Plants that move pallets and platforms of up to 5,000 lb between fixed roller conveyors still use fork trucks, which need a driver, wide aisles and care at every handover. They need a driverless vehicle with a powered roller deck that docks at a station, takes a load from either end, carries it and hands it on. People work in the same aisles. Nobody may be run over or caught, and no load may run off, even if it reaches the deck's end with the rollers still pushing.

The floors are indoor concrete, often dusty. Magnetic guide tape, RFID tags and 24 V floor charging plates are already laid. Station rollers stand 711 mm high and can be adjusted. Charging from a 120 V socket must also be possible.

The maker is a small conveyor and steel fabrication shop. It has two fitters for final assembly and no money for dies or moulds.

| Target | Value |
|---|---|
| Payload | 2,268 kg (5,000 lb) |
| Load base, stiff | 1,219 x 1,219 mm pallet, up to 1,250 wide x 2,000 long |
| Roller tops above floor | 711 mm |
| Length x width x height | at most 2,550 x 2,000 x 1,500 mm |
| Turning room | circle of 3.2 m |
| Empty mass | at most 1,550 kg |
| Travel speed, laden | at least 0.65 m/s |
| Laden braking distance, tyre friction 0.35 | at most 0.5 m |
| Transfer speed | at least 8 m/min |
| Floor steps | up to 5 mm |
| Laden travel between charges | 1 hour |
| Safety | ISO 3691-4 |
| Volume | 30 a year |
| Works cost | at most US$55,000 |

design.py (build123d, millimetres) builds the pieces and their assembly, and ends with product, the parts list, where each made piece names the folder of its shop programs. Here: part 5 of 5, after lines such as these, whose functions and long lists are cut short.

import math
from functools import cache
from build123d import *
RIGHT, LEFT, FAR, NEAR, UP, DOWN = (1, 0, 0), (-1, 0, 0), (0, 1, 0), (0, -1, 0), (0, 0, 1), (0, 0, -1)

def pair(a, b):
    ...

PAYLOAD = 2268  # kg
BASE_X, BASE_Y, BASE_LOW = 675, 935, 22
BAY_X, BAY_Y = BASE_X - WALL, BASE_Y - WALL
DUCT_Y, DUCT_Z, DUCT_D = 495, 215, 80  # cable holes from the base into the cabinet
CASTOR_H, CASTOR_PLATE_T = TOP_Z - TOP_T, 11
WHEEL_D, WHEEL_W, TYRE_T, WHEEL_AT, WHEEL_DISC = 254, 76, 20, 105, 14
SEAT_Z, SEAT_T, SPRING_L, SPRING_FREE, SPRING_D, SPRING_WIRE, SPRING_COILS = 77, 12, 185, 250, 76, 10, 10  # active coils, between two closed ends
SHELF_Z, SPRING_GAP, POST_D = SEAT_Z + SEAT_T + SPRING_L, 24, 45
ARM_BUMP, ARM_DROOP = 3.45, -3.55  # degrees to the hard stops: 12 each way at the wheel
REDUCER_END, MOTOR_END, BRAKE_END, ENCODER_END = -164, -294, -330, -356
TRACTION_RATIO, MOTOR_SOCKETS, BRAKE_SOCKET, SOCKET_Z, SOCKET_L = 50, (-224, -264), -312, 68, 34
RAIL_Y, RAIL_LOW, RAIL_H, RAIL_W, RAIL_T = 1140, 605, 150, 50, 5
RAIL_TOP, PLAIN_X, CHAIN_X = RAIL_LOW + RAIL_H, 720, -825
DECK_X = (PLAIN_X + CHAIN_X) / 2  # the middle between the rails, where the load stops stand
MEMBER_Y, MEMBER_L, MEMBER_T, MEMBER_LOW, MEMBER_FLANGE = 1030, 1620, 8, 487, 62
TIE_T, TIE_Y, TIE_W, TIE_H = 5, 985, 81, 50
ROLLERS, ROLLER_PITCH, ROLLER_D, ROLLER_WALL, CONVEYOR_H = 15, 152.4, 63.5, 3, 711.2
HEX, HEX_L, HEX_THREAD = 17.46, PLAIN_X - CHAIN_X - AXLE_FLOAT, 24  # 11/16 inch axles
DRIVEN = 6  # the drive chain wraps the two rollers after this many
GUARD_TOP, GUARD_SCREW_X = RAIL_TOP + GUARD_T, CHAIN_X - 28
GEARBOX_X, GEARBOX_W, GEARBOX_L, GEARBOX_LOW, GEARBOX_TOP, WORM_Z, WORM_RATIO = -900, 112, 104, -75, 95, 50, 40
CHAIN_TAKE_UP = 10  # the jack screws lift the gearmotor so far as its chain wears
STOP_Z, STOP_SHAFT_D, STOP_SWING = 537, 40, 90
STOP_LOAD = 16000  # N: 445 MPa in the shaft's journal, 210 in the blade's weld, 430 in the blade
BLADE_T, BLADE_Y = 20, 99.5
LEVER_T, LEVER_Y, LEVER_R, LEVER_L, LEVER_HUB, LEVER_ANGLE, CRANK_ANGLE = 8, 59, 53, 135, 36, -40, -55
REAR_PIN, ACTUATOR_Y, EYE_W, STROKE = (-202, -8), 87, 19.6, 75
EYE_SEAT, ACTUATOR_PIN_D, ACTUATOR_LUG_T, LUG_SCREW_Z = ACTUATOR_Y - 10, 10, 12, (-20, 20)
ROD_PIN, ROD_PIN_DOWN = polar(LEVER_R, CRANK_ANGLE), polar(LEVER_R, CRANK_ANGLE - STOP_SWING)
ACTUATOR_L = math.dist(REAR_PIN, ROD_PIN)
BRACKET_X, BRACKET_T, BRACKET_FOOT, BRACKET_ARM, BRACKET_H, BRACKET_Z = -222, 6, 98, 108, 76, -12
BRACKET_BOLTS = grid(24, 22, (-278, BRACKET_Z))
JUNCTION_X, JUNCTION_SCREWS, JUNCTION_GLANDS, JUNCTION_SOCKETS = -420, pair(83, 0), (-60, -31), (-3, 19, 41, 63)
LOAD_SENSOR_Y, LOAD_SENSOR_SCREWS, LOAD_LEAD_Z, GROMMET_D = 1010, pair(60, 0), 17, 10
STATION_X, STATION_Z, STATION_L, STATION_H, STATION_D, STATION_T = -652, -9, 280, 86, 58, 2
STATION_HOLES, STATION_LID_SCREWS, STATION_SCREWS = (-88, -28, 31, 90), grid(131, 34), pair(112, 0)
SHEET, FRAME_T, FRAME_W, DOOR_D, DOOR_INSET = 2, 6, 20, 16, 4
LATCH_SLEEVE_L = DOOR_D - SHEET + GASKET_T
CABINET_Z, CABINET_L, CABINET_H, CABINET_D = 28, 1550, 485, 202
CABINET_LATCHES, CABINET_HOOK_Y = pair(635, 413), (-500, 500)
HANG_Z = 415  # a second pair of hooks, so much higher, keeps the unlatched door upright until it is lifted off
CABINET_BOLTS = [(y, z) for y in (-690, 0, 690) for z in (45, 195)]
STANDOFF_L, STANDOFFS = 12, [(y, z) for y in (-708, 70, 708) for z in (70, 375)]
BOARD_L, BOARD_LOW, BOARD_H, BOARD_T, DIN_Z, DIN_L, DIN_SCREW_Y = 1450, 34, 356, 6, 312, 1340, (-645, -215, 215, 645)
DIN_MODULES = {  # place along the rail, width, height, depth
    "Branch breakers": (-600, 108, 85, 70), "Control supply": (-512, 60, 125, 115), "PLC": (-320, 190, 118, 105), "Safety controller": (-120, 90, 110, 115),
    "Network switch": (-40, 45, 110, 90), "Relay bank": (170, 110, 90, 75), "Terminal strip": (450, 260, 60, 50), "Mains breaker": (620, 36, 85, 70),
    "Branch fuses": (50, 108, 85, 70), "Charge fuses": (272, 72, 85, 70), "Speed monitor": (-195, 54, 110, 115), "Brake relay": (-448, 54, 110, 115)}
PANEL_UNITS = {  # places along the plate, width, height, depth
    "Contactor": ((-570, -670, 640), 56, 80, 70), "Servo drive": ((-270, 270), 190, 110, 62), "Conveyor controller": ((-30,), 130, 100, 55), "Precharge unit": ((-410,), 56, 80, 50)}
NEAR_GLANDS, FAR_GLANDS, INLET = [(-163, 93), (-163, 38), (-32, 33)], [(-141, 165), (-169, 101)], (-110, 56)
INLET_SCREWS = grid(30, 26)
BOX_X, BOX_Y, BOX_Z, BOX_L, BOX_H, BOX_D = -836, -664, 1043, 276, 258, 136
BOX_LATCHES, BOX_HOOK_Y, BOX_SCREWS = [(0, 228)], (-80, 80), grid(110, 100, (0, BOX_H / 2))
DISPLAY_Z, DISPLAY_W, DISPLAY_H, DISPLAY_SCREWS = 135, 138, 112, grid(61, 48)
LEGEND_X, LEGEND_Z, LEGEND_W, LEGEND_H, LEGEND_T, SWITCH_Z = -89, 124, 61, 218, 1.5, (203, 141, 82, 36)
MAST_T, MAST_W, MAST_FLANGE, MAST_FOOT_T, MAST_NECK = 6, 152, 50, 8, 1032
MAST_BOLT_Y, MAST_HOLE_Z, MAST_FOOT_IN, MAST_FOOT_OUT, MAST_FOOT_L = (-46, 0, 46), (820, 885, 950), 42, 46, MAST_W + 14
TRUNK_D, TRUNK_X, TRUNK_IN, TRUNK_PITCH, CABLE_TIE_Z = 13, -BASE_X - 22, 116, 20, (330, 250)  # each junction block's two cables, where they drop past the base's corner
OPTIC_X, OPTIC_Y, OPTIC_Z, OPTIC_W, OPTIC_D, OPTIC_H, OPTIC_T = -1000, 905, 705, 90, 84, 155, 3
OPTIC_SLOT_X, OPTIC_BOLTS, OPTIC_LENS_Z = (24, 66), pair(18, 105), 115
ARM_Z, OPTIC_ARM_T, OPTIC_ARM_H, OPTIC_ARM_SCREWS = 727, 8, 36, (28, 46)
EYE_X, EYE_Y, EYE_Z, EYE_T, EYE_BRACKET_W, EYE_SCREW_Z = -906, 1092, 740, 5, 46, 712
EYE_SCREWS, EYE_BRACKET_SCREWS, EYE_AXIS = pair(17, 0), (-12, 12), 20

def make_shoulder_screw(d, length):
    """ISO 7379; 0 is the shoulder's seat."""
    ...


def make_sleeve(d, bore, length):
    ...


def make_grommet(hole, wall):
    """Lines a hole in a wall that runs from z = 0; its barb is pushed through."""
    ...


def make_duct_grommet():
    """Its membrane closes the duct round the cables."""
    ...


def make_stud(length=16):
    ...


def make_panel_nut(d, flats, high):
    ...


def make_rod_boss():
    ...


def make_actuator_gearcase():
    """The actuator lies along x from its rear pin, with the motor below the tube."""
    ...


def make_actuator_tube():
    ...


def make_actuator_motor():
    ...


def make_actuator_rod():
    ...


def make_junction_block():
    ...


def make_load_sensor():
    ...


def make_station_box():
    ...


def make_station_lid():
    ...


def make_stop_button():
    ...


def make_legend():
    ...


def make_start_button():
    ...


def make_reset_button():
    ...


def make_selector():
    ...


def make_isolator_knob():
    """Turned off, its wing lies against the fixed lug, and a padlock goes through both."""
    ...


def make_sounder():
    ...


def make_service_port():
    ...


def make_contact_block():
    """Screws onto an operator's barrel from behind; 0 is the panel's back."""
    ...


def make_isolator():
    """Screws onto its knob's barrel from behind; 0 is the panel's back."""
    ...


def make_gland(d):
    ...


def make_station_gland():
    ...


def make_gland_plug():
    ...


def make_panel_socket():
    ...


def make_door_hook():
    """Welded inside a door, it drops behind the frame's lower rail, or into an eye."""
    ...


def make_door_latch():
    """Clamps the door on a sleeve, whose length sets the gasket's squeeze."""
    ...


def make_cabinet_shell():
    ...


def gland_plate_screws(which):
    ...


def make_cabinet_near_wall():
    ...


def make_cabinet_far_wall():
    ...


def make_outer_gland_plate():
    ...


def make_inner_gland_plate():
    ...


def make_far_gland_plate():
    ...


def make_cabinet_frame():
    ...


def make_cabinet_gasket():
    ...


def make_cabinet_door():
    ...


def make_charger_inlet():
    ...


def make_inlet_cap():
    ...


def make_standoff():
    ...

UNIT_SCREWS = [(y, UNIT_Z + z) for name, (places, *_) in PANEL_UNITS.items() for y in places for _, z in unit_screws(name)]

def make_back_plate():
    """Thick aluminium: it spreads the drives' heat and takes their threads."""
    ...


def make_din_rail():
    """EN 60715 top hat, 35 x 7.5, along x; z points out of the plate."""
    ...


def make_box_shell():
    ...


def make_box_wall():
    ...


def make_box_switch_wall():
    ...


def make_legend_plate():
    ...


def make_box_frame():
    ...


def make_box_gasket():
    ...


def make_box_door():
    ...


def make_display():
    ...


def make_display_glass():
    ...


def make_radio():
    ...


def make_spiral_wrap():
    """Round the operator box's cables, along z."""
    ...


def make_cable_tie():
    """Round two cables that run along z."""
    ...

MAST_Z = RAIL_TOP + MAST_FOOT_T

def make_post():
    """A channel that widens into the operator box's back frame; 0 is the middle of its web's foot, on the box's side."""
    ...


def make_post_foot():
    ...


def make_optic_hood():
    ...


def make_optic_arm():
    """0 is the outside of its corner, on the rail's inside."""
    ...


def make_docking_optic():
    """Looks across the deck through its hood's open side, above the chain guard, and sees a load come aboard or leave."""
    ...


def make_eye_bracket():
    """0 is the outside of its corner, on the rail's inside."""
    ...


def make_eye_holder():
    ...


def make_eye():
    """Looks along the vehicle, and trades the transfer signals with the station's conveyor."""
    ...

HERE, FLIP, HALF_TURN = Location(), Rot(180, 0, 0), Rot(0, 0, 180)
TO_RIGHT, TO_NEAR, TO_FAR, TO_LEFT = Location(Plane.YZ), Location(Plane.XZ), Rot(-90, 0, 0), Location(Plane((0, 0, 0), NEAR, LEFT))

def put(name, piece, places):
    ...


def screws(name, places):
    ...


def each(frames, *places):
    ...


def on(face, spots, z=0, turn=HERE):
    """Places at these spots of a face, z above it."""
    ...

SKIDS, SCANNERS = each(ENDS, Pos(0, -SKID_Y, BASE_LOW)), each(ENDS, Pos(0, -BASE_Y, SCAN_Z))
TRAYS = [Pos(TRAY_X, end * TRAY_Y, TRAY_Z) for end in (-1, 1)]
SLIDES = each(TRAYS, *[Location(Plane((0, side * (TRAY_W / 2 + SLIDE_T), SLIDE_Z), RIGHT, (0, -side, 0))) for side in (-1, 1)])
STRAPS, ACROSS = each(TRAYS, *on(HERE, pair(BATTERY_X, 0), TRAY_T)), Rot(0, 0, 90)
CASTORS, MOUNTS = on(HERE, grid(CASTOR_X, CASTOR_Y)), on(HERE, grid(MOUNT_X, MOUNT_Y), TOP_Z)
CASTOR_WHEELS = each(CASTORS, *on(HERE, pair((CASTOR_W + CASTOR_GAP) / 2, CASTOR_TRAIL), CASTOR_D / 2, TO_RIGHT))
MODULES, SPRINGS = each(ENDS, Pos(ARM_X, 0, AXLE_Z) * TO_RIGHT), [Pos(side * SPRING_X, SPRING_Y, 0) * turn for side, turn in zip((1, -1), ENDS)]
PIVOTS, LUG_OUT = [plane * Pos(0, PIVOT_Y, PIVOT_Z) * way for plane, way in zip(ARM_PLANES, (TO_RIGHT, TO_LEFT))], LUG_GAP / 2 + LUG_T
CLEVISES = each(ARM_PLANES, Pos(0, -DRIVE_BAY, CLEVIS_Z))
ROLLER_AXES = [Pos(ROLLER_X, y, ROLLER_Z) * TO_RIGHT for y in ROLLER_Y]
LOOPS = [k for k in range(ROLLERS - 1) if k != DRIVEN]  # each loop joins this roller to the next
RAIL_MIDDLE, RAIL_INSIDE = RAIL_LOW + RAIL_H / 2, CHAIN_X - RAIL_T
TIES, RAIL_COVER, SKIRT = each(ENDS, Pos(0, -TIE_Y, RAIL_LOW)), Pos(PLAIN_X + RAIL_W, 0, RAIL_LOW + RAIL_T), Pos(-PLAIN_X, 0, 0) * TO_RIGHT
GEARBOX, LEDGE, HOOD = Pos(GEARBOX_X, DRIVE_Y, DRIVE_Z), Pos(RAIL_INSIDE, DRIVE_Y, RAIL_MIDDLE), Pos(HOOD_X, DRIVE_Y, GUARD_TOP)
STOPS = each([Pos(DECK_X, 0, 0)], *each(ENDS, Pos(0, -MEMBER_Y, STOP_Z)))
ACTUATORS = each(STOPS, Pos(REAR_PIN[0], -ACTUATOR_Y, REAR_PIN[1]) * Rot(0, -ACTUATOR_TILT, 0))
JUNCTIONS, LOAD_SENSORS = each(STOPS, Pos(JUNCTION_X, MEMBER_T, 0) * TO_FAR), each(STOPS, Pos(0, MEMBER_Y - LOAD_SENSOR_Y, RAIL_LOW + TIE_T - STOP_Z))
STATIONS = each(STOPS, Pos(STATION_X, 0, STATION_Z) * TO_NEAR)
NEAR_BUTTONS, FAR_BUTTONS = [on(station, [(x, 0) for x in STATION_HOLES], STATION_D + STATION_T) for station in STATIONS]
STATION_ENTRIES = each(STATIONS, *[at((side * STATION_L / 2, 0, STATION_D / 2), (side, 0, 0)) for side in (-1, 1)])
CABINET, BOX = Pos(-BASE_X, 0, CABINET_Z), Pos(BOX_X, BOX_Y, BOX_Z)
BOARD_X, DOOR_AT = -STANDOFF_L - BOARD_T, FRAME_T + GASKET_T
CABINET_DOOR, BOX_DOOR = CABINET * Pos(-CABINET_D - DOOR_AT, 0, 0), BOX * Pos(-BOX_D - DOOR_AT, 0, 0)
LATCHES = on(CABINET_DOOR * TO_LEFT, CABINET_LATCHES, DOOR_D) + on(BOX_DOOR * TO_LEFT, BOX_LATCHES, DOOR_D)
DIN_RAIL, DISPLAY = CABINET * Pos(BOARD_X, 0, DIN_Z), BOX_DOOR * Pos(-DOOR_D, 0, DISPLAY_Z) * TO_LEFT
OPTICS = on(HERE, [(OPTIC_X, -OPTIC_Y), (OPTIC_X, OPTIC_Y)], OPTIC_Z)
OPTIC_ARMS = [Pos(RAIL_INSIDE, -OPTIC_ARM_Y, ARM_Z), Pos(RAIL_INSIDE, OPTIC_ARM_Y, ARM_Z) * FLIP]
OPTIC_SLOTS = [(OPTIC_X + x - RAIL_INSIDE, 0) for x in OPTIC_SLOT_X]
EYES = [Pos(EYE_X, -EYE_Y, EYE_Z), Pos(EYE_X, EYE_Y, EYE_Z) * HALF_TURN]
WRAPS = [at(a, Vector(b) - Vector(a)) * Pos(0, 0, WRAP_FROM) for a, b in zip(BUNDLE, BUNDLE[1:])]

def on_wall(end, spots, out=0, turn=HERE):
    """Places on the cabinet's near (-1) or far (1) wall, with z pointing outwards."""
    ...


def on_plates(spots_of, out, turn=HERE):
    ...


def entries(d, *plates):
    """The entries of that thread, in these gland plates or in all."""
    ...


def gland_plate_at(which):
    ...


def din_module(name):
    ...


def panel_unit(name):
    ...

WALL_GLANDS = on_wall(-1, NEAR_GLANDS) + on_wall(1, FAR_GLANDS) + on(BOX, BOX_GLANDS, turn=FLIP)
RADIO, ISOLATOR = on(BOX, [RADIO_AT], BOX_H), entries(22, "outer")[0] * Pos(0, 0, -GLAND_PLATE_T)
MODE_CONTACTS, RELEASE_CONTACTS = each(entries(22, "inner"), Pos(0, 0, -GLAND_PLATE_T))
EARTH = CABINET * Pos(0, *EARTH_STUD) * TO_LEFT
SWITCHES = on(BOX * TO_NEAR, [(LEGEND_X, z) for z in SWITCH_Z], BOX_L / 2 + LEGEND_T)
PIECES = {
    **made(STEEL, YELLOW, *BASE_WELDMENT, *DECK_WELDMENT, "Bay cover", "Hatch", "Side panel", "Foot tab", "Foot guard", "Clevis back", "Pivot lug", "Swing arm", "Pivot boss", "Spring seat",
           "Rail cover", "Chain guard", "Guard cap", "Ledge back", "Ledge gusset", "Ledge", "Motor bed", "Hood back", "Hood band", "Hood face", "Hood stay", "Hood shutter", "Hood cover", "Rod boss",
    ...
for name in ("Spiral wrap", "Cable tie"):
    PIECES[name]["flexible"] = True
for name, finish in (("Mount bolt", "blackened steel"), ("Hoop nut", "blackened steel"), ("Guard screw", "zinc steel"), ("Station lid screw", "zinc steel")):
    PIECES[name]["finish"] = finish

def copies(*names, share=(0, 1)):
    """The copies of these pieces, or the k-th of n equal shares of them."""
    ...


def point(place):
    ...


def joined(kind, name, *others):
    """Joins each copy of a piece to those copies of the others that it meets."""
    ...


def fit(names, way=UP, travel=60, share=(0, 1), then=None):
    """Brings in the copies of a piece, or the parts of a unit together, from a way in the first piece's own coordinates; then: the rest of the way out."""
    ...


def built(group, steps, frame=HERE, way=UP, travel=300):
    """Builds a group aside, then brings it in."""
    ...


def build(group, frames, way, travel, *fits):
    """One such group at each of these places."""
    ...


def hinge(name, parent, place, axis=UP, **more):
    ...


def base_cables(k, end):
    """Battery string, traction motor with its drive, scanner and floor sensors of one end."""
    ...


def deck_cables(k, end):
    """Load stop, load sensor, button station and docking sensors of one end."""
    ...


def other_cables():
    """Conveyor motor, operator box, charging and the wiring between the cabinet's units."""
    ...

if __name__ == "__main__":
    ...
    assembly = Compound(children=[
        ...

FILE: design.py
        *screws("Bracket bolt", each(STOPS, *on(TO_NEAR, BRACKET_BOLTS, BRACKET_T))),  # Bracket bolt
        *put("Actuator gearcase", make_actuator_gearcase(), ACTUATORS),  # Actuator gearcase
        *put("Actuator tube", make_actuator_tube(), ACTUATORS),  # Actuator tube
        *put("Actuator motor", make_actuator_motor(), ACTUATORS),  # Actuator motor
        *put("Actuator rod", make_actuator_rod(), ACTUATORS),  # Actuator rod
        *put("Rear pin", make_shoulder_screw(ACTUATOR_PIN_D, 20), each(STOPS, *on(TO_NEAR, [REAR_PIN], EYE_SEAT))),  # Rear pin
        *put("Rod pin", make_shoulder_screw(ACTUATOR_PIN_D, 20), each(STOPS, *on(TO_NEAR, [ROD_PIN], EYE_SEAT))),  # Rod pin
        *put("Rod boss", make_rod_boss(), each(STOPS, *on(TO_NEAR, [ROD_PIN], LEVER_Y + LEVER_T))),  # Rod boss
        *put("Junction block", make_junction_block(), JUNCTIONS),  # Junction block
        *screws("Junction screw", each(JUNCTIONS, *on(HERE, JUNCTION_SCREWS, 5))),  # Junction screw
        *put("Load sensor", make_load_sensor(), LOAD_SENSORS),  # Load sensor
        *put("Tie grommet", make_grommet(GROMMET_D, TIE_T), each(LOAD_SENSORS, Pos(0, LOAD_SENSOR_Y - TIE_Y, LOAD_LEAD_Z) * TO_NEAR)),  # Tie grommet
        *screws("Load sensor screw", each(LOAD_SENSORS, *on(HERE, LOAD_SENSOR_SCREWS, 5))),  # Load sensor screw

        *put("Station box", make_station_box(), STATIONS),  # Station box
        *screws("Station screw", each(STATIONS, *on(HERE, STATION_SCREWS, STATION_T))),  # Station screw
        *put("Station lid", make_station_lid(), each(STATIONS, Pos(0, 0, STATION_D))),  # Station lid
        *screws("Station lid screw", each(STATIONS, *on(HERE, STATION_LID_SCREWS, STATION_D + STATION_T))),  # Station lid screw
        *put("Sounder", make_sounder(), [NEAR_BUTTONS[0], FAR_BUTTONS[0]]),  # Sounder
        *put("Station selector", make_selector(), [NEAR_BUTTONS[1]]),  # Station selector
        *put("Station port", make_service_port(), [FAR_BUTTONS[1]]),  # Station port
        *put("Start legend", make_legend(), [FAR_BUTTONS[2]]),  # Start legend
        *put("Start button", make_start_button(), [NEAR_BUTTONS[2], FAR_BUTTONS[2] * Pos(0, 0, 1)]),  # Start button
        *put("Stop legend", make_legend(), [NEAR_BUTTONS[3], FAR_BUTTONS[3]]),  # Stop legend
        *put("Stop button", make_stop_button(), each([NEAR_BUTTONS[3], FAR_BUTTONS[3]], Pos(0, 0, 1))),  # Stop button
        *put("Station contacts", make_contact_block(), each(NEAR_BUTTONS[1:] + FAR_BUTTONS[1:], Pos(0, 0, -STATION_T))),  # Station contacts
        *put("Sounder nut", make_panel_nut(22, 27, 6), each([NEAR_BUTTONS[0], FAR_BUTTONS[0]], Pos(0, 0, -STATION_T) * FLIP)),  # Sounder nut
        *put("Selector", make_selector(), SWITCHES[:2]),  # Selector
        *put("Isolator knob", make_isolator_knob(), entries(22, "outer")),  # Isolator knob
        *put("Isolator", make_isolator(), [ISOLATOR]),  # Isolator
        *put("Cabinet selector", make_selector(), entries(22, "inner")),  # Cabinet selector
        *put("Cabinet contacts", make_contact_block(), [MODE_CONTACTS, RELEASE_CONTACTS]),  # Cabinet contacts
        *put("Reset button", make_reset_button(), [SWITCHES[2]]),  # Reset button
        *put("Service port", make_service_port(), [SWITCHES[3]]),  # Service port
        *put("Contact block", make_contact_block(), each(SWITCHES, Pos(0, 0, -LEGEND_T - SHEET))),  # Contact block
        *put("Gland plug", make_gland_plug(), STATION_ENTRIES[1:3]),  # Gland plug
        *put("Station gland", make_station_gland(), STATION_ENTRIES[::3]),  # Station gland
        *put("Gland", make_gland(20), entries(20)),  # Gland
        *put("Wall gland", make_gland(20), WALL_GLANDS),  # Wall gland
        *put("Gland nut", make_panel_nut(20, 24, 5), each(WALL_GLANDS + RADIO, Pos(0, 0, -SHEET) * FLIP)),  # Gland nut
        *put("Panel socket", make_panel_socket(), entries(16)),  # Panel socket

        *put("Cabinet shell", make_cabinet_shell(), [CABINET]),  # Cabinet shell
        *put("Cabinet near wall", make_cabinet_near_wall(), [CABINET * Pos(0, (SHEET - CABINET_L) / 2, 0)]),  # Cabinet near wall
        *put("Cabinet far wall", make_cabinet_far_wall(), [CABINET * Pos(0, (CABINET_L - SHEET) / 2, 0)]),  # Cabinet far wall
        *put("Cabinet frame", make_cabinet_frame(), [CABINET * Pos(-CABINET_D, 0, 0)]),  # Cabinet frame
        *put("Cabinet gasket", make_cabinet_gasket(), [CABINET * Pos(-CABINET_D - FRAME_T, 0, 0)]),  # Cabinet gasket
        *put("Cabinet door", make_cabinet_door(), [CABINET_DOOR]),  # Cabinet door
        *put("Door hook", make_door_hook(), [door_at * Pos(0, y, z) for door_at, ys, z in ((CABINET_DOOR, CABINET_HOOK_Y, 0), (CABINET_DOOR, CABINET_HOOK_Y, HANG_Z), (BOX_DOOR, BOX_HOOK_Y, 0)) for y in ys]),  # Door hook
        *put("Door latch", make_door_latch(), LATCHES),  # Door latch
        *put("Latch sleeve", make_sleeve(22, 10.6, LATCH_SLEEVE_L), each(LATCHES, Pos(0, 0, -SHEET) * FLIP)),  # Latch sleeve
        *screws("Cabinet bolt", on(CABINET * TO_LEFT, CABINET_BOLTS, SHEET)),  # Cabinet bolt
        *put("Outer gland plate", make_outer_gland_plate(), gland_plate_at("outer")),  # Outer gland plate
        *put("Inner gland plate", make_inner_gland_plate(), gland_plate_at("inner")),  # Inner gland plate
        *put("Far gland plate", make_far_gland_plate(), gland_plate_at("far")),  # Far gland plate
        *screws("Gland plate screw", on_plates(gland_plate_screws, -SHEET, FLIP)),  # Gland plate screw
        *put("Charger inlet", make_charger_inlet(), on_wall(1, [INLET])),  # Charger inlet
        *put("Inlet cap", make_inlet_cap(), on_wall(1, [INLET])),  # Inlet cap
        *screws("Inlet screw", each(on_wall(1, [INLET]), *on(HERE, INLET_SCREWS, -SHEET, FLIP))),  # Inlet screw
        *put("Earth stud", make_stud(), [EARTH]),  # Earth stud
        *screws("Earth nut", [EARTH * Pos(0, 0, SHEET)]),  # Earth nut
        *put("Standoff", make_standoff(), on(CABINET * TO_RIGHT, STANDOFFS, 0, FLIP)),  # Standoff
        *put("Back plate", make_back_plate(), [CABINET * Pos(-STANDOFF_L, 0, 0)]),  # Back plate
        *screws("Back plate screw", on(CABINET * TO_RIGHT, STANDOFFS, BOARD_X, FLIP)),  # Back plate screw
        *put("Duct grommet", make_duct_grommet(), on(TO_LEFT, pair(DUCT_Y, DUCT_Z), BAY_X)),  # Duct grommet
        *put("DIN rail", make_din_rail(), [DIN_RAIL * TO_LEFT]),  # DIN rail
        *screws("Rail screw", on(DIN_RAIL * TO_LEFT, [(y, 0) for y in DIN_SCREW_Y], 1)),  # Rail screw
        *din_module("Branch breakers"),  # Branch breakers
        *din_module("Control supply"),  # Control supply
        *din_module("PLC"),  # PLC
        *din_module("Safety controller"),  # Safety controller
        *din_module("Network switch"),  # Network switch
        *din_module("Relay bank"),  # Relay bank
        *din_module("Terminal strip"),  # Terminal strip
        *din_module("Mains breaker"),  # Mains breaker
        *din_module("Branch fuses"),  # Branch fuses
        *din_module("Charge fuses"),  # Charge fuses
        *din_module("Speed monitor"),  # Speed monitor
        *din_module("Brake relay"),  # Brake relay
        *panel_unit("Contactor"),  # Contactor
        *panel_unit("Servo drive"),  # Servo drive
        *panel_unit("Conveyor controller"),  # Conveyor controller
        *panel_unit("Precharge unit"),  # Precharge unit
        *screws("Unit screw", on(CABINET * TO_RIGHT, UNIT_SCREWS, BOARD_X - 3, FLIP)),  # Unit screw

        *put("Post foot", make_post_foot(), [Pos(BOX_X, BOX_Y, RAIL_TOP)]),  # Post foot
        *put("Post", make_post(), [Pos(BOX_X, BOX_Y, MAST_Z)]),  # Post
        *screws("Post bolt", on(HERE, [(GUARD_SCREW_X, BOX_Y + y) for y in MAST_BOLT_Y], MAST_Z)),  # Post bolt
        *screws("Post nut", on(HERE, [(GUARD_SCREW_X, BOX_Y + y) for y in MAST_BOLT_Y], RAIL_TOP - RAIL_T, FLIP)),  # Post nut
        *put("Box shell", make_box_shell(), [BOX]),  # Box shell
        *put("Box switch wall", make_box_switch_wall(), [BOX * Pos(0, (SHEET - BOX_L) / 2, 0)]),  # Box switch wall
        *put("Box wall", make_box_wall(), [BOX * Pos(0, (BOX_L - SHEET) / 2, 0)]),  # Box wall
        *put("Box frame", make_box_frame(), [BOX * Pos(-BOX_D, 0, 0)]),  # Box frame
        *put("Box gasket", make_box_gasket(), [BOX * Pos(-BOX_D - FRAME_T, 0, 0)]),  # Box gasket
        *put("Box door", make_box_door(), [BOX_DOOR]),  # Box door
        *screws("Box screw", on(BOX * TO_LEFT, BOX_SCREWS, SHEET)),  # Box screw
        *screws("Box nut", on(BOX * TO_RIGHT, BOX_SCREWS, MAST_T)),  # Box nut
        *put("Legend plate", make_legend_plate(), [BOX * Pos(LEGEND_X, -BOX_L / 2, LEGEND_Z)]),  # Legend plate
        *put("Display", make_display(), [DISPLAY]),  # Display
        *put("Display glass", make_display_glass(), [DISPLAY]),  # Display glass
        *screws("Display screw", on(DISPLAY, DISPLAY_SCREWS, -SHEET, FLIP)),  # Display screw
        *put("Radio", make_radio(), RADIO),  # Radio
        *put("Spiral wrap", make_spiral_wrap(), WRAPS),  # Spiral wrap
        *put("Cable tie", make_cable_tie(), [Pos(TRUNK_X, TRUNK_IN - TRUNK_PITCH / 2 - MEMBER_Y, z) for z in CABLE_TIE_Z]),  # Cable tie

        *put("Optic arm", make_optic_arm(), OPTIC_ARMS),  # Optic arm
        *screws("Optic arm screw", each(OPTIC_ARMS, *on(TO_RIGHT, [(y, 0) for y in OPTIC_ARM_SCREWS], -OPTIC_ARM_T, FLIP))),  # Optic arm screw
        *put("Optic hood", make_optic_hood(), OPTICS),  # Optic hood
        *screws("Optic hood screw", each(OPTIC_ARMS, *on(TO_FAR, OPTIC_SLOTS, OPTIC_ARM_T + OPTIC_T))),  # Optic hood screw
        *put("Docking optic", make_docking_optic(), OPTICS),  # Docking optic
        *screws("Optic bolt", each(OPTICS, *on(TO_LEFT, OPTIC_BOLTS))),  # Optic bolt
        *put("Eye bracket", make_eye_bracket(), [Pos(RAIL_INSIDE, end * EYE_Y, EYE_Z) for end in (-1, 1)]),  # Eye bracket
        *screws("Eye bracket screw", on(TO_LEFT, [spot for y in EYE_BRACKET_SCREWS for spot in pair(EYE_Y + y, EYE_SCREW_Z)], EYE_T - RAIL_INSIDE)),  # Eye bracket screw
        *put("Eye holder", make_eye_holder(), EYES),  # Eye holder
        *put("Eye", make_eye(), each(EYES, Pos(0, 0, EYE_AXIS))),  # Eye
        *screws("Eye screw", each(EYES, *on(HERE, EYE_SCREWS, -EYE_T, FLIP))),  # Eye screw
    ])

    SIDES, STOP_NAMES, ROLLER_NAMES = ("right", "left"), ("near", "far"), [f"roller {k + 1}" for k in range(ROLLERS)]
    ACTUATOR_TRAVEL = round(math.dist(REAR_PIN, ROD_PIN_DOWN) - ACTUATOR_L, 2)

    bodies, joints, couples = {"frame": []}, [], []
    for k, side in enumerate(SIDES):
        bodies[f"{side} arm"] = copies("Swing arm", "Pivot boss", "Pivot bush", "Spring seat", "Hub housing", "Hub screw", "Taper cup", "Hub seal", "Reducer housing",
                                       "Traction housing", "Traction stator", "Traction brake", "Traction encoder", "Motor screw", share=(k, 2))
        bodies[f"{side} wheel"] = copies("Wheel axle", "Taper cone", "Axle nut", "Axle key", "Wheel centre", "Tyre", "Wheel screw", "Reducer carrier", share=(k, 2))
        bodies[f"{side} rotor"] = copies("Traction rotor", "Reducer sun", "Brake disc", share=(k, 2))
        joints += [hinge(f"{side} arm", "frame", Pos(PIVOTS[k].position), RIGHT, range=[ARM_DROOP, ARM_BUMP]),
                   hinge(f"{side} wheel", f"{side} arm", MODULES[k] * Pos(0, 0, WHEEL_AT)), hinge(f"{side} rotor", f"{side} arm", MODULES[k] * Pos(0, 0, REDUCER_END))]
        couples.append({"follows": f"{side} rotor", "drive": f"{side} wheel", "ratio": TRACTION_RATIO, "between": copies("Reducer sun", "Reducer carrier", share=(k, 2)), "unit": True})
    for k, castor in enumerate(CASTORS):
        bodies[f"swivel {k + 1}"] = [f"Castor fork-{k + 1}"]
        joints.append(hinge(f"swivel {k + 1}", "frame", castor * Pos(0, 0, CASTOR_H - 20)))
    for k, wheel in enumerate(CASTOR_WHEELS):
        bodies[f"castor {k + 1}"] = [f"Castor wheel-{k + 1}"]
        joints.append(hinge(f"castor {k + 1}", f"swivel {k // 2 + 1}", wheel))

    bodies["conveyor"], bodies["armature"] = copies("Worm wheel", "Sprocket key", "Slip hub", "Motor sprocket", "Sprocket set screw"), copies("Armature")
    joints += [hinge("conveyor", "frame", GEARBOX, RIGHT), hinge("armature", "frame", GEARBOX * Pos(0, 0, WORM_Z), FAR)]
    couples.append({"follows": "armature", "drive": "conveyor", "ratio": WORM_RATIO, "between": ["Armature-1", "Worm wheel-1"], "unit": True})
    for k, name in enumerate(ROLLER_NAMES):
        bodies[name] = copies("Roller tube", "Roller sprocket", "Roller bearing", share=(k, ROLLERS))
        joints.append(hinge(name, "frame", ROLLER_AXES[k]))
    for k in (DRIVEN, DRIVEN + 1):
        couples.append({"follows": ROLLER_NAMES[k], "drive": "conveyor", "between": [f"Roller sprocket-{2 * k + DRIVEN % 2 + 1}", "Motor sprocket-1"], "belt": "Drive chain-1"})
    for k in sorted(LOOPS, key=lambda k: abs(k - DRIVEN)):
        follows, drive = (k, k + 1) if k < DRIVEN else (k + 1, k)
        couples.append({"follows": ROLLER_NAMES[follows], "drive": ROLLER_NAMES[drive], "between": [f"Roller sprocket-{2 * r + k % 2 + 1}" for r in (follows, drive)], "belt": f"Roller chain-{LOOPS.index(k) + 1}"})

    for k, end in enumerate(STOP_NAMES):
        bodies[f"{end} stop"] = copies("Stop shaft", "Stop lever", "Stop blade", "Flange ring", "Bearing set screw", "Rod pin", "Rod boss", share=(k, 2))
        bodies[f"{end} actuator"], bodies[f"{end} rod"] = copies("Actuator gearcase", "Actuator tube", "Actuator motor", share=(k, 2)), copies("Actuator rod", share=(k, 2))
        joints += [hinge(f"{end} stop", "frame", STOPS[k], FAR, range=[0, STOP_SWING]), hinge(f"{end} actuator", "frame", ACTUATORS[k], FAR, range=[-1, 5]),
                   {**hinge(f"{end} rod", f"{end} actuator", ACTUATORS[k] * Pos(ACTUATOR_L - STROKE, 0, 0), RIGHT, range=[ACTUATOR_TRAVEL, 0]), "type": "slide"}]

    joins = [
        *[join for side in ("Cabinet side", "Plain side") for join in joined("weld", side, "End plate", "Bulkhead", "Outer bulkhead", "Fork pocket", "Top plate")],
        *joined("weld", "End plate", "Top plate", "Bearer"), *joined("weld", "Outer bulkhead", "Top plate", "Bearer", "Socket plate"),
        *joined("weld", "Bulkhead", "Centre plate", "Spring shelf", "Socket plate"), *joined("weld", "Clevis back", "Pivot lug"), *joined("weld", "Battery tray", "Tray front"),
        *joined("weld", "Spring shelf", "Spring post"), *joined("weld", "Swing arm", "Pivot boss", "Spring seat"), *joined("weld", "Foot tab", "Foot guard"),
        *joined("weld", "Mount foot", "Mount web", "Mount rib"), *joined("weld", "Mount head", "Mount web", "Mount rib"), *joined("weld", "Mount web", "Mount rib"),
        *joined("weld", "Deck beam", "Beam pad", "Bearing pad", "Outrigger", "Plain rail"), *joined("weld", "Chain rail", "Outrigger", "Deck brace", "End member", "Rail end", "Rail rib"),
        *joined("weld", "Plain rail", "Deck brace", "End member", "Rail end"), *joined("weld", "End member", "Tie angle"), *joined("weld", "Chain pan", "End member", "Deck brace"), *joined("weld", "Roller tube", "Roller sprocket"),
        *joined("weld", "Ledge gusset", "Ledge back", "Ledge"), *joined("weld", "Ledge", "Hood shutter"), *joined("weld", "Hood band", "Hood back", "Hood face", "Hood stay"), *joined("weld", "Stop shaft", "Stop lever", "Stop blade"),
        *joined("weld", "Actuator bracket", "Bracket gusset"), *joined("weld", "Stop lever", "Rod boss"), *joined("weld", "Post", "Post foot"),
        *joined("weld", "Cabinet shell", "Cabinet near wall", "Cabinet far wall", "Cabinet frame"), *joined("weld", "Cabinet frame", "Cabinet near wall", "Cabinet far wall"),
        *joined("weld", "Box shell", "Box switch wall", "Box wall", "Box frame"), *joined("weld", "Box frame", "Box switch wall", "Box wall"), *joined("weld", "Door hook", "Cabinet door", "Box door"),
        *joined("weld", "Latch sleeve", "Cabinet door", "Box door"),
        *joined("press", "Pivot boss", "Pivot bush"), *joined("press", "Hub housing", "Taper cup", "Hub seal"), *joined("press", "Wheel axle", "Taper cone"),
        *joined("press", "Roller tube", "Roller bearing"), *joined("press", "Roller axle", "Roller bearing hub"), *joined("press", "Cabinet shell", "Standoff", "Earth stud"), *joined("press", "Chain guard", "Hood nut"),
        *joined("press", "Chain pan", "Pan nut"), *joined("press", "Rail cover", "Rail cover nut"), *joined("press", "Tie angle", "Tie stud"),
        *joined("press", "Battery tray", "Tray stud"), *joined("press", "Hood face", "Hood cover nut"), *joined("snap", "DIN rail", *DIN_MODULES), *joined("glue", "Battery strap", "Strap pad", "Side pad"),
        *[[f"Battery tray-{n // 2 + 1}", pad, "glue"] for n in range(len(STRAPS)) for pad in copies("Side pad", share=(2 * n, 8))],
        *joined("glue", "Bay cover", "Mat"), *joined("glue", "Toe guard", "Toe facing"), *joined("glue", "Cabinet frame", "Cabinet gasket"), *joined("glue", "Box frame", "Box gasket")]

    ROLLER_BEARING = "Roller bearing + Roller bearing hub"  # the second goes on over the axle's end, in plain view
    order = [
        *fit("Cabinet side"), *fit("Bulkhead", UP, 300), *fit("Outer bulkhead", UP, 300), *fit("Top plate"), *fit("Plain side", RIGHT), *fit("Fork pocket", RIGHT, 2 * BASE_X), *fit("End plate", NEAR), *fit("Bearer", DOWN),
        *fit("Centre plate", DOWN, 80), *fit("Socket plate", UP, 150), *fit("Spring shelf", UP, 80), *fit("Spring post", DOWN, 280),
        *fit("Window trim", DOWN, 20), {"put": copies("Slide shim"), "from": UP, "travel": 130},
        *[{"put": copies("Fixed rail", "Middle rail", "Drawer rail", share=(k, len(SLIDES))), "from": UP, "travel": 130} for k in range(len(SLIDES))], *fit("Slide bolt", UP, 30, then=(0, 0, -230)),
        *build("clevis", CLEVISES, DOWN, 140, ("Clevis back",), ("Pivot lug", RIGHT)), *fit("Clevis bolt"), *fit("Drive spring", DOWN, 280),
        *build("drive", MODULES, NEAR, 280, ("Swing arm", UP, 30), ("Pivot boss", UP, 90), ("Spring seat", UP, 70), ("Pivot bush", UP, 30), ("Hub housing", UP, 40), ("Taper cup + Taper cone", UP, 50),
               ("Hub seal", UP, 20), ("Wheel axle", UP, 175), ("Axle nut", DOWN, 85), ("Axle key", FAR, 90), ("Reducer housing + Reducer carrier + Reducer sun", DOWN, 85), ("Hub screw", UP, 60),
               ("Traction housing + Traction stator + Traction rotor + Traction brake + Brake disc + Traction encoder", DOWN, 50), ("Motor screw", UP, 60), ("Wheel centre + Tyre", UP, 60), ("Wheel screw", UP, 60)),
        *fit("Pivot pin", DOWN, 190), *fit("Axle holder", FAR, 230), *fit("Holder screw", UP, 30, then=(0, 0, -80)), *fit("Droop sleeve", UP, 100), *fit("Droop washer", UP, 60), *fit("Droop screw", UP, 150),
        *[{"put": copies("Castor plate", "Castor fork", "Castor wheel", share=(k, 4)), "from": DOWN, "travel": 240} for k in range(4)], *fit("Castor bolt", UP, 230),
        *build("skid", SKIDS, DOWN, 60, ("Sensor skid", UP, 20), ("Guide sensor", UP, 20), ("Tag reader", UP, 20), ("Floor sensor screw", UP, 30), ("Floor sensor nut", UP, 50)),
        *fit("Skid sleeve", DOWN), *fit("Skid washer"), *fit("Skid screw"),
        {"put": copies("Collector", "Collector shoe"), "from": DOWN, "travel": 80}, *fit("Collector screw"), *fit("Charger", UP, 240), *fit("Charger screw", UP, 240), *fit("Earth screw", UP, 240),
        *fit("Battery socket", UP, 140), *fit("Socket screw", UP, 140),
        *[step for k, tray in enumerate(TRAYS) for step in built(f"battery tray {k + 1}", [
            *fit("Battery tray", share=(k, 2)), *fit("Tray front", RIGHT, share=(k, 2)), *fit("Tray stud", DOWN, 30, (k, 2)), *fit("Fuse block", UP, 120, (k, 2)), *fit("Battery plug", UP, 120, (k, 2)),
            *[s for n in (2 * k, 2 * k + 1) for s in fit("Side pad", DOWN, 60, (2 * n, 8))], {"put": copies("Battery", share=(k, 2)), "from": UP, "travel": 120},
            *[s for n in (2 * k, 2 * k + 1) for s in built(f"strap {n + 1}", [*fit("Battery strap", share=(n, 4)), *fit("Strap pad", DOWN, 120, (n, 4)), *fit("Side pad", DOWN, 60, (2 * n + 1, 8))], travel=120)],
            *fit("Tray nut", UP, 120, (k, 2))], tray, RIGHT, 860)],
        *fit("Slide screw", UP, 20, then=(0, 0, 110)), *fit("Bay cover"), *fit("Mat"), *fit("Cover screw"), *fit("Hatch"), *fit("Hatch screw"), *fit("Side panel", RIGHT), *fit("Panel screw"),
        *fit("Toe guard", NEAR, 120), *fit("Toe guard bolt"), *fit("Toe facing", NEAR, 30), *build("foot guard", [HERE, HERE], LEFT, 60, ("Foot tab", UP, 20), ("Foot guard", LEFT, 20)), *fit("Foot guard bolt"),
        *build("scanner", SCANNERS, NEAR, 60, ("Hoop", NEAR, 40), ("Hoop nut", DOWN, 40), ("Scanner plate", FAR, 40), ("Hoop back nut", UP, 30), ("Scanner grommet", DOWN, 20), ("Scanner cradle", UP, 110), ("Cradle screw", UP, 190),
               ("Scanner + Scanner visor", UP, 130), ("Scanner screw", UP, 60)), *fit("Scanner plate screw"),

        *built("cabinet", [*fit("Cabinet shell"), *fit("Standoff", DOWN), *fit("Earth stud", DOWN), *fit("Earth nut", UP, 220), *fit("Cabinet near wall", NEAR), *fit("Cabinet far wall", FAR), *fit("Cabinet frame", LEFT), *fit("Cabinet gasket", LEFT),
                           *fit("Outer gland plate", NEAR), *fit("Inner gland plate", NEAR), *fit("Far gland plate", FAR), *fit("Gland plate screw"), *fit("Gland", UP, 20), *fit("Panel socket", UP, 20),
                           *fit("Cabinet selector"), *fit("Cabinet contacts", DOWN, 50, then=(-180, 0, 0)), *fit("Charger inlet + Inlet cap"), *fit("Inlet screw")], way=LEFT),
        *fit("Cabinet bolt", UP, 230),
        *built("panel", [*fit("Back plate"), *fit("DIN rail"), *fit("Rail screw"), *[step for name in (*DIN_MODULES, *PANEL_UNITS) for step in fit(name)], *fit("Unit screw", UP, 90)], way=LEFT),
        *fit("Back plate screw", UP, 230), *fit("Duct grommet", UP, 250),

        *build("mount", MOUNTS, UP, 80, ("Mount foot",), ("Mount web",), ("Mount rib", FAR), ("Mount head",)), *fit("Mount bolt", UP, 220),
        *built("deck", [*fit("Plain rail"), *fit("Deck beam", DOWN), *fit("Deck brace", DOWN), *fit("End member", DOWN), *fit("Outrigger", LEFT, 80), *fit("Chain rail"), *fit("Beam pad", DOWN),
                        *build("tie", TIES, UP, 60, ("Tie angle",), ("Tie stud", DOWN)), *built("pan", [*fit("Chain pan"), *fit("Pan nut", UP, 20, then=(0, 0, 40))], travel=170),
                        *fit("Rail end", RIGHT), *fit("Rail rib", RIGHT), *fit("Bearing pad")]), *fit("Pad bolt", UP, 170),
        *fit("Flange housing + Flange ring"), *fit("Bearing bolt"), *fit("Bearing nut"), *fit("Junction block"), *fit("Junction screw"), *fit("Tie grommet", DOWN, 20), *fit("Load sensor"), *fit("Load sensor screw"),
        *build("sensor arc", STOPS, NEAR, 60, ("Sensor arc",), ("Position sensor",), ("Sensor nut",)), *fit("Arc bolt"),
        *build("bracket", STOPS, NEAR, 60, ("Actuator bracket",), ("Bracket gusset",), ("Actuator lug", RIGHT), ("Lug screw",)), *fit("Bracket bolt", UP, 120),
        *build("stop", STOPS, NEAR, 360, ("Stop shaft",), ("Stop lever", FAR, 320), ("Rod boss",), ("Stop blade", NEAR, 30)),
        *fit("Shaft keeper", NEAR, 200), *fit("Rear bearing bolt"), *fit("Bearing set screw", UP, 15, then=(0, 0, -130)),
        *fit("Actuator gearcase + Actuator tube + Actuator motor + Actuator rod", DOWN, 120), *fit("Rear pin"), *fit("Rod pin"),
        *fit("Station box"), *fit("Station screw", UP, 80),
        *[step for k, own in enumerate((("Station selector",), ("Station port", "Start legend"))) for step in built(f"station lid {k + 1}", [
            *fit("Station lid", share=(k, 2)), *[s for name in own for s in fit(name)], *[s for name in ("Sounder", "Sounder nut", "Start button", "Stop legend", "Stop button") for s in fit(name, share=(k, 2))],
            *fit("Station contacts", DOWN, share=(k, 2))], STATIONS[k], UP, 70)],
        *fit("Station lid screw"), *fit("Gland plug"), *fit("Station gland", UP, 20),

        *[step for k, axis in enumerate(ROLLER_AXES) for step in built(f"roller {k + 1}", [
            *fit("Roller tube", share=(k, ROLLERS)), *fit("Roller sprocket", DOWN, 80, (k, ROLLERS)), *fit(ROLLER_BEARING, UP, 30, (2 * k + 1, 2 * ROLLERS)),
            *fit("Roller axle", UP, HEX_L, (k, ROLLERS)), *fit(ROLLER_BEARING, UP, 30, (2 * k, 2 * ROLLERS))], axis, FAR, 140)], *fit("Axle bolt"), *fit("Float screw"),
        *built("rail cover", [*fit("Rail cover"), *fit("Rail cover nut", UP, 10, then=(-40, 0, 0))], way=RIGHT, travel=60), *fit("Rail cover screw"),
        *built("ledge", [*fit("Ledge back"), *fit("Ledge gusset"), *fit("Ledge"), *fit("Hood shutter", RIGHT)], way=LEFT, travel=120), *fit("Ledge bolt", UP, 190), *fit("Ledge nut", UP, 13, then=(0, 0, 160)),
        *fit("Jack screw"), *fit("Jack lock nut", UP, 100), *fit("Jack nut"),
        *built("gearmotor", [*fit("Motor bed"), *fit("Worm housing + Worm wheel + Armature + Conveyor motor + Conveyor brake + Brake release"), *fit("Gearbox screw"), *fit("Sprocket key", FAR),
                             *fit("Slip hub + Motor sprocket"), *fit("Sprocket set screw")], travel=80), *fit("Bed nut", UP, 20 + CHAIN_TAKE_UP),
        *[{"put": copies(name), "in_place": "wound"} for name in ("Roller chain", "Drive chain")],  # each is laid round its sprockets and closed with a connecting link
        *built("post", [*fit("Post foot"), *fit("Post")]), *fit("Post bolt", UP, 40), *fit("Post nut", UP, 20, then=(-60, 0, 0)),
        {"group": "chain guard", "steps": [*fit("Chain guard"), *fit("Hood nut", UP, 8, then=(-30, 0, 0)), *fit("Guide strip", RIGHT, share=(0, 2)), *fit("Strip bolt"), *fit("Strip nut")]},
        {"put": ["@chain guard"], "path": [(0, 0, 110), (160, 0, 0)]}, *fit("Guard screw"), *fit("Skirt screw"), *fit("Guard cap", UP, 170), *fit("Guard cap bolt"), *fit("Guide strip", share=(1, 2)), *fit("Strip screw"),

        *built("hood", [*fit("Hood back"), *fit("Hood band", RIGHT), *built("hood face", [*fit("Hood face"), *fit("Hood cover nut")], way=RIGHT, travel=60), *fit("Hood stay", DOWN)]),
        *fit("Hood screw"), *fit("Stay screw"), *fit("Hood cover", RIGHT), *fit("Hood cover screw"),

        *built("box", [*fit("Box shell"), *fit("Box switch wall", NEAR), *fit("Box wall", FAR), *fit("Box frame", LEFT), *fit("Box gasket", LEFT)], way=LEFT), *fit("Box screw", UP, 160), *fit("Box nut"),
        *fit("Legend plate", NEAR), *fit("Selector"), *fit("Reset button"), *fit("Service port"), *fit("Contact block", DOWN, 50, then=(-180, 0, 12)), *fit("Radio"),
        *fit("Isolator knob"), *fit("Isolator", DOWN, 50, then=(-180, 0, 0)),
        *fit("Wall gland", UP, 20), *fit("Gland nut", UP, 70, then=(-180, 0, 0)),
        {"group": "cabinet door", "steps": [*fit("Cabinet door"), *fit("Door hook", RIGHT, share=(0, 3)), *fit("Door hook", RIGHT, share=(1, 3)), *fit("Latch sleeve", share=(0, 3)), *fit("Latch sleeve", share=(1, 3))]}, {"put": ["@cabinet door"], "path": [(0, 0, 12), (-80, 0, 0)]},
        {"group": "box door", "steps": [*fit("Box door"), *fit("Door hook", RIGHT, share=(2, 3)), *fit("Latch sleeve", share=(2, 3)), *fit("Display + Display glass"), *fit("Display screw")]}, {"put": ["@box door"], "path": [(0, 0, 12), (-80, 0, 0)]},
        *fit("Door latch"),
        *fit("Optic arm", LEFT), *fit("Optic arm screw"), *fit("Optic hood", LEFT, 100), *fit("Optic hood screw"), *fit("Docking optic", UP, 130), *fit("Optic bolt"),
        *fit("Eye bracket", LEFT), *fit("Eye bracket screw", UP, 110), *fit("Eye holder + Eye"), *fit("Eye screw"),
        {"put": copies("Spiral wrap"), "in_place": "wound"}, {"put": copies("Cable tie"), "in_place": "tied"}]

    # Battery rail, 24 V, 124 Ah: two strings of two batteries, each through an 80 A fuse at its plus terminal and its tray's plug, by 25 mm2 (10 mm) to the lockable isolator.
    # Mains, 120 V 15 A: from the inlet through its own breaker to the charger; earth runs from the inlet to the cabinet's stud, and on to the base's screw.
    # The inlet's plug switch has two channels to the safety controller, which keeps torque off and the brakes shut while a cord is in.
    # Charger, 25 A, and floor collector, 40 A: through the 32 A and 50 A charge fuses to the isolator's battery side, so that the open isolator cuts every source; minus to the minus bar.
    # The collector's plus passes the third contactor; the PLC closes it and lowers the shoes, by a pilot core, only at a station, and both drop when the isolator opens.
    # Drive rail, 24 V, 160 A, 200 A peak, in 50 mm2 (12 mm): behind the first two contactors in series. The safety controller closes the first, fills the drives' capacitors
    # through the precharge unit, 2.4 A, and then closes the second. It drops both on a fault, or 1.2 s after a stop button, when the drives have ramped down.
    # The rail feeds all five drives through the branch fuses: 50 A for each servo drive, 40 A for the conveyor controller, 10 A for the actuators' relay bank.
    # Control rail, 24 V, 10 A: from the branch breakers and the control supply, for PLC, safety controller, speed monitor, switch, display, radio and sensors, and for the servo drives' logic, which so stays awake.
    # Each traction motor (34 A rated, 100 A peak): its servo drive, by an 18 mm cable of 4 x 6 mm2. The PLC commands both drives through the switch.
    # Each encoder: by an 8 mm cable to the speed monitor, which loops it on to its drive and gives the safety controller speed and direction.
    # By these the safety controller picks the scanners' fields: 0.7 m ahead of the blade up to 762 mm/s, 0.3 m up to 300 mm/s, and to the blade's face under 50 mm/s, for docking.
    # A broken field or too high a speed stops travel alone: two channels to each servo drive start its safe stop, 0.8 m/s2 into the batteries, and then take its torque off. Rollers and blades keep their supply.
    # Each traction brake (0.9 A): the brake relay, by a 6 mm cable, from a 3 A branch breaker ahead of the contactors. It closes at rest, and stops a moving vehicle (0.85 m/s2 laden) only on a fault;
    # the PLC tries each against its motor once a shift. The upper selector on the cabinet's near end opens both, so that the vehicle can be pushed, and its second contact keeps torque off;
    # the socket under it takes 24 V for that when the batteries are flat. The lower selector hands the PLC over to a pendant.
    # Conveyor motor (29 A rated, held to 40 A) and its brake: the conveyor controller, by a 12 mm cable of 2 x 6 mm2 and a pair, up the chain rail.
    # The PLC slows the rollers to 50 mm/s at the leading docking optic, stops them at the load sensor, short of the blade, and backs a load off 15 mm before it lowers a blade.
    # Each stop actuator (2.5 A): the relay bank, by a 13 mm cable to a gland of its junction block; position and load sensors: PLC inputs, by the block's second cable. Travel needs both blades up.
    # Stop buttons and scanners: two channels each to the safety controller; the other buttons, selectors and sounders: the PLC, by the station and operator box cables.
    # Guide sensors, tag readers, docking optics and eyes: PLC inputs, each by its own 5 mm cable. The radio hangs on the display's second port. There are no fans.
    # Signal and control cables have several cores, and all cables are tied to the frame every 300 mm; cores, lugs and those ties aren't drawn
    cables = [lead for k, end in enumerate((-1, 1)) for lead in base_cables(k, end) + deck_cables(k, end)] + other_cables()

    product = {
        "name": "Roller-deck automated guided vehicle, 5,000 lb",
        "yearly": 30,
        "pieces": PIECES,
        "bodies": bodies,
        "joins": joins,
        "joints": joints,
        "stops": [{"joint": f"{side} arm", "at": swing, "between": copies("Spring seat", stop, share=(k, 2))} for k, side in enumerate(SIDES) for swing, stop in ((ARM_BUMP, "Spring post"), (ARM_DROOP, "Droop washer"))],
        "loops": [{"between": [f"{end} rod", f"{end} stop"], "at": point(ACTUATORS[k] * Pos(ACTUATOR_L, 0, 0)), "axis": FAR} for k, end in enumerate(STOP_NAMES)],
        "couples": couples,
        "springs": [{"copy": f"Drive spring-{k + 1}", "from": ["frame", point(SPRINGS[k] * Pos(0, 0, SHELF_Z))], "to": [f"{side} arm", point(SPRINGS[k] * Pos(0, 0, SHELF_Z - SPRING_L))]} for k, side in enumerate(SIDES)],
        "rolls": {"along": NEAR, "wheels": [[f"{side} wheel", f"Tyre-{k + 1}"] for k, side in enumerate(SIDES)] + [[f"castor {k + 1}", f"Castor wheel-{k + 1}"] for k in range(len(CASTOR_WHEELS))]},
        "drives": [
            *[{"joint": f"{side} wheel", "by": copies("Traction stator", "Traction rotor", share=(k, 2)), "rated": 105, "peak": 300, "speed": 344, "brake": True} for k, side in enumerate(SIDES)],
            {"joint": "conveyor", "by": ["Conveyor motor-1", "Armature-1"], "rated": 83, "peak": 110, "speed": 270, "brake": True},
            *[{"joint": f"{end} rod", "by": copies("Actuator tube", "Actuator rod", share=(k, 2)), "rated": 750, "peak": 750, "speed": 35, "brake": True} for k, end in enumerate(STOP_NAMES)]],
        "tools": [{"on": f"Roller axle-{ROLLERS // 2 + 1}", "at": [0, 0, CONVEYOR_H], "payload_kg": PAYLOAD}],
        "carries": [{"on": copies("Roller tube"), "newtons": round(PAYLOAD * 9.81)}],
        "cables": cables,
        "order": order,
        "show": [{"move": {"roll": 500}, "seconds": 1}, {"move": {f"{end} rod": ACTUATOR_TRAVEL for end in STOP_NAMES}, "seconds": 2.1}, {"move": {"conveyor": 360}, "seconds": 1.4, "steady": True},
                 {"move": {f"{end} rod": 0 for end in STOP_NAMES}, "seconds": 2.1}, {"move": {"roll": 900}, "seconds": 0.8}],
        "spec": {"grams": 1270000, "volts": 24,
                 "size": [None, 2299, 1334],
                 "loads": [{"on": "Stop blade-1", "newtons": STOP_LOAD, "way": NEAR, "at": [DECK_X, -MEMBER_Y - BLADE_Y, CONVEYOR_H]}]},
    }
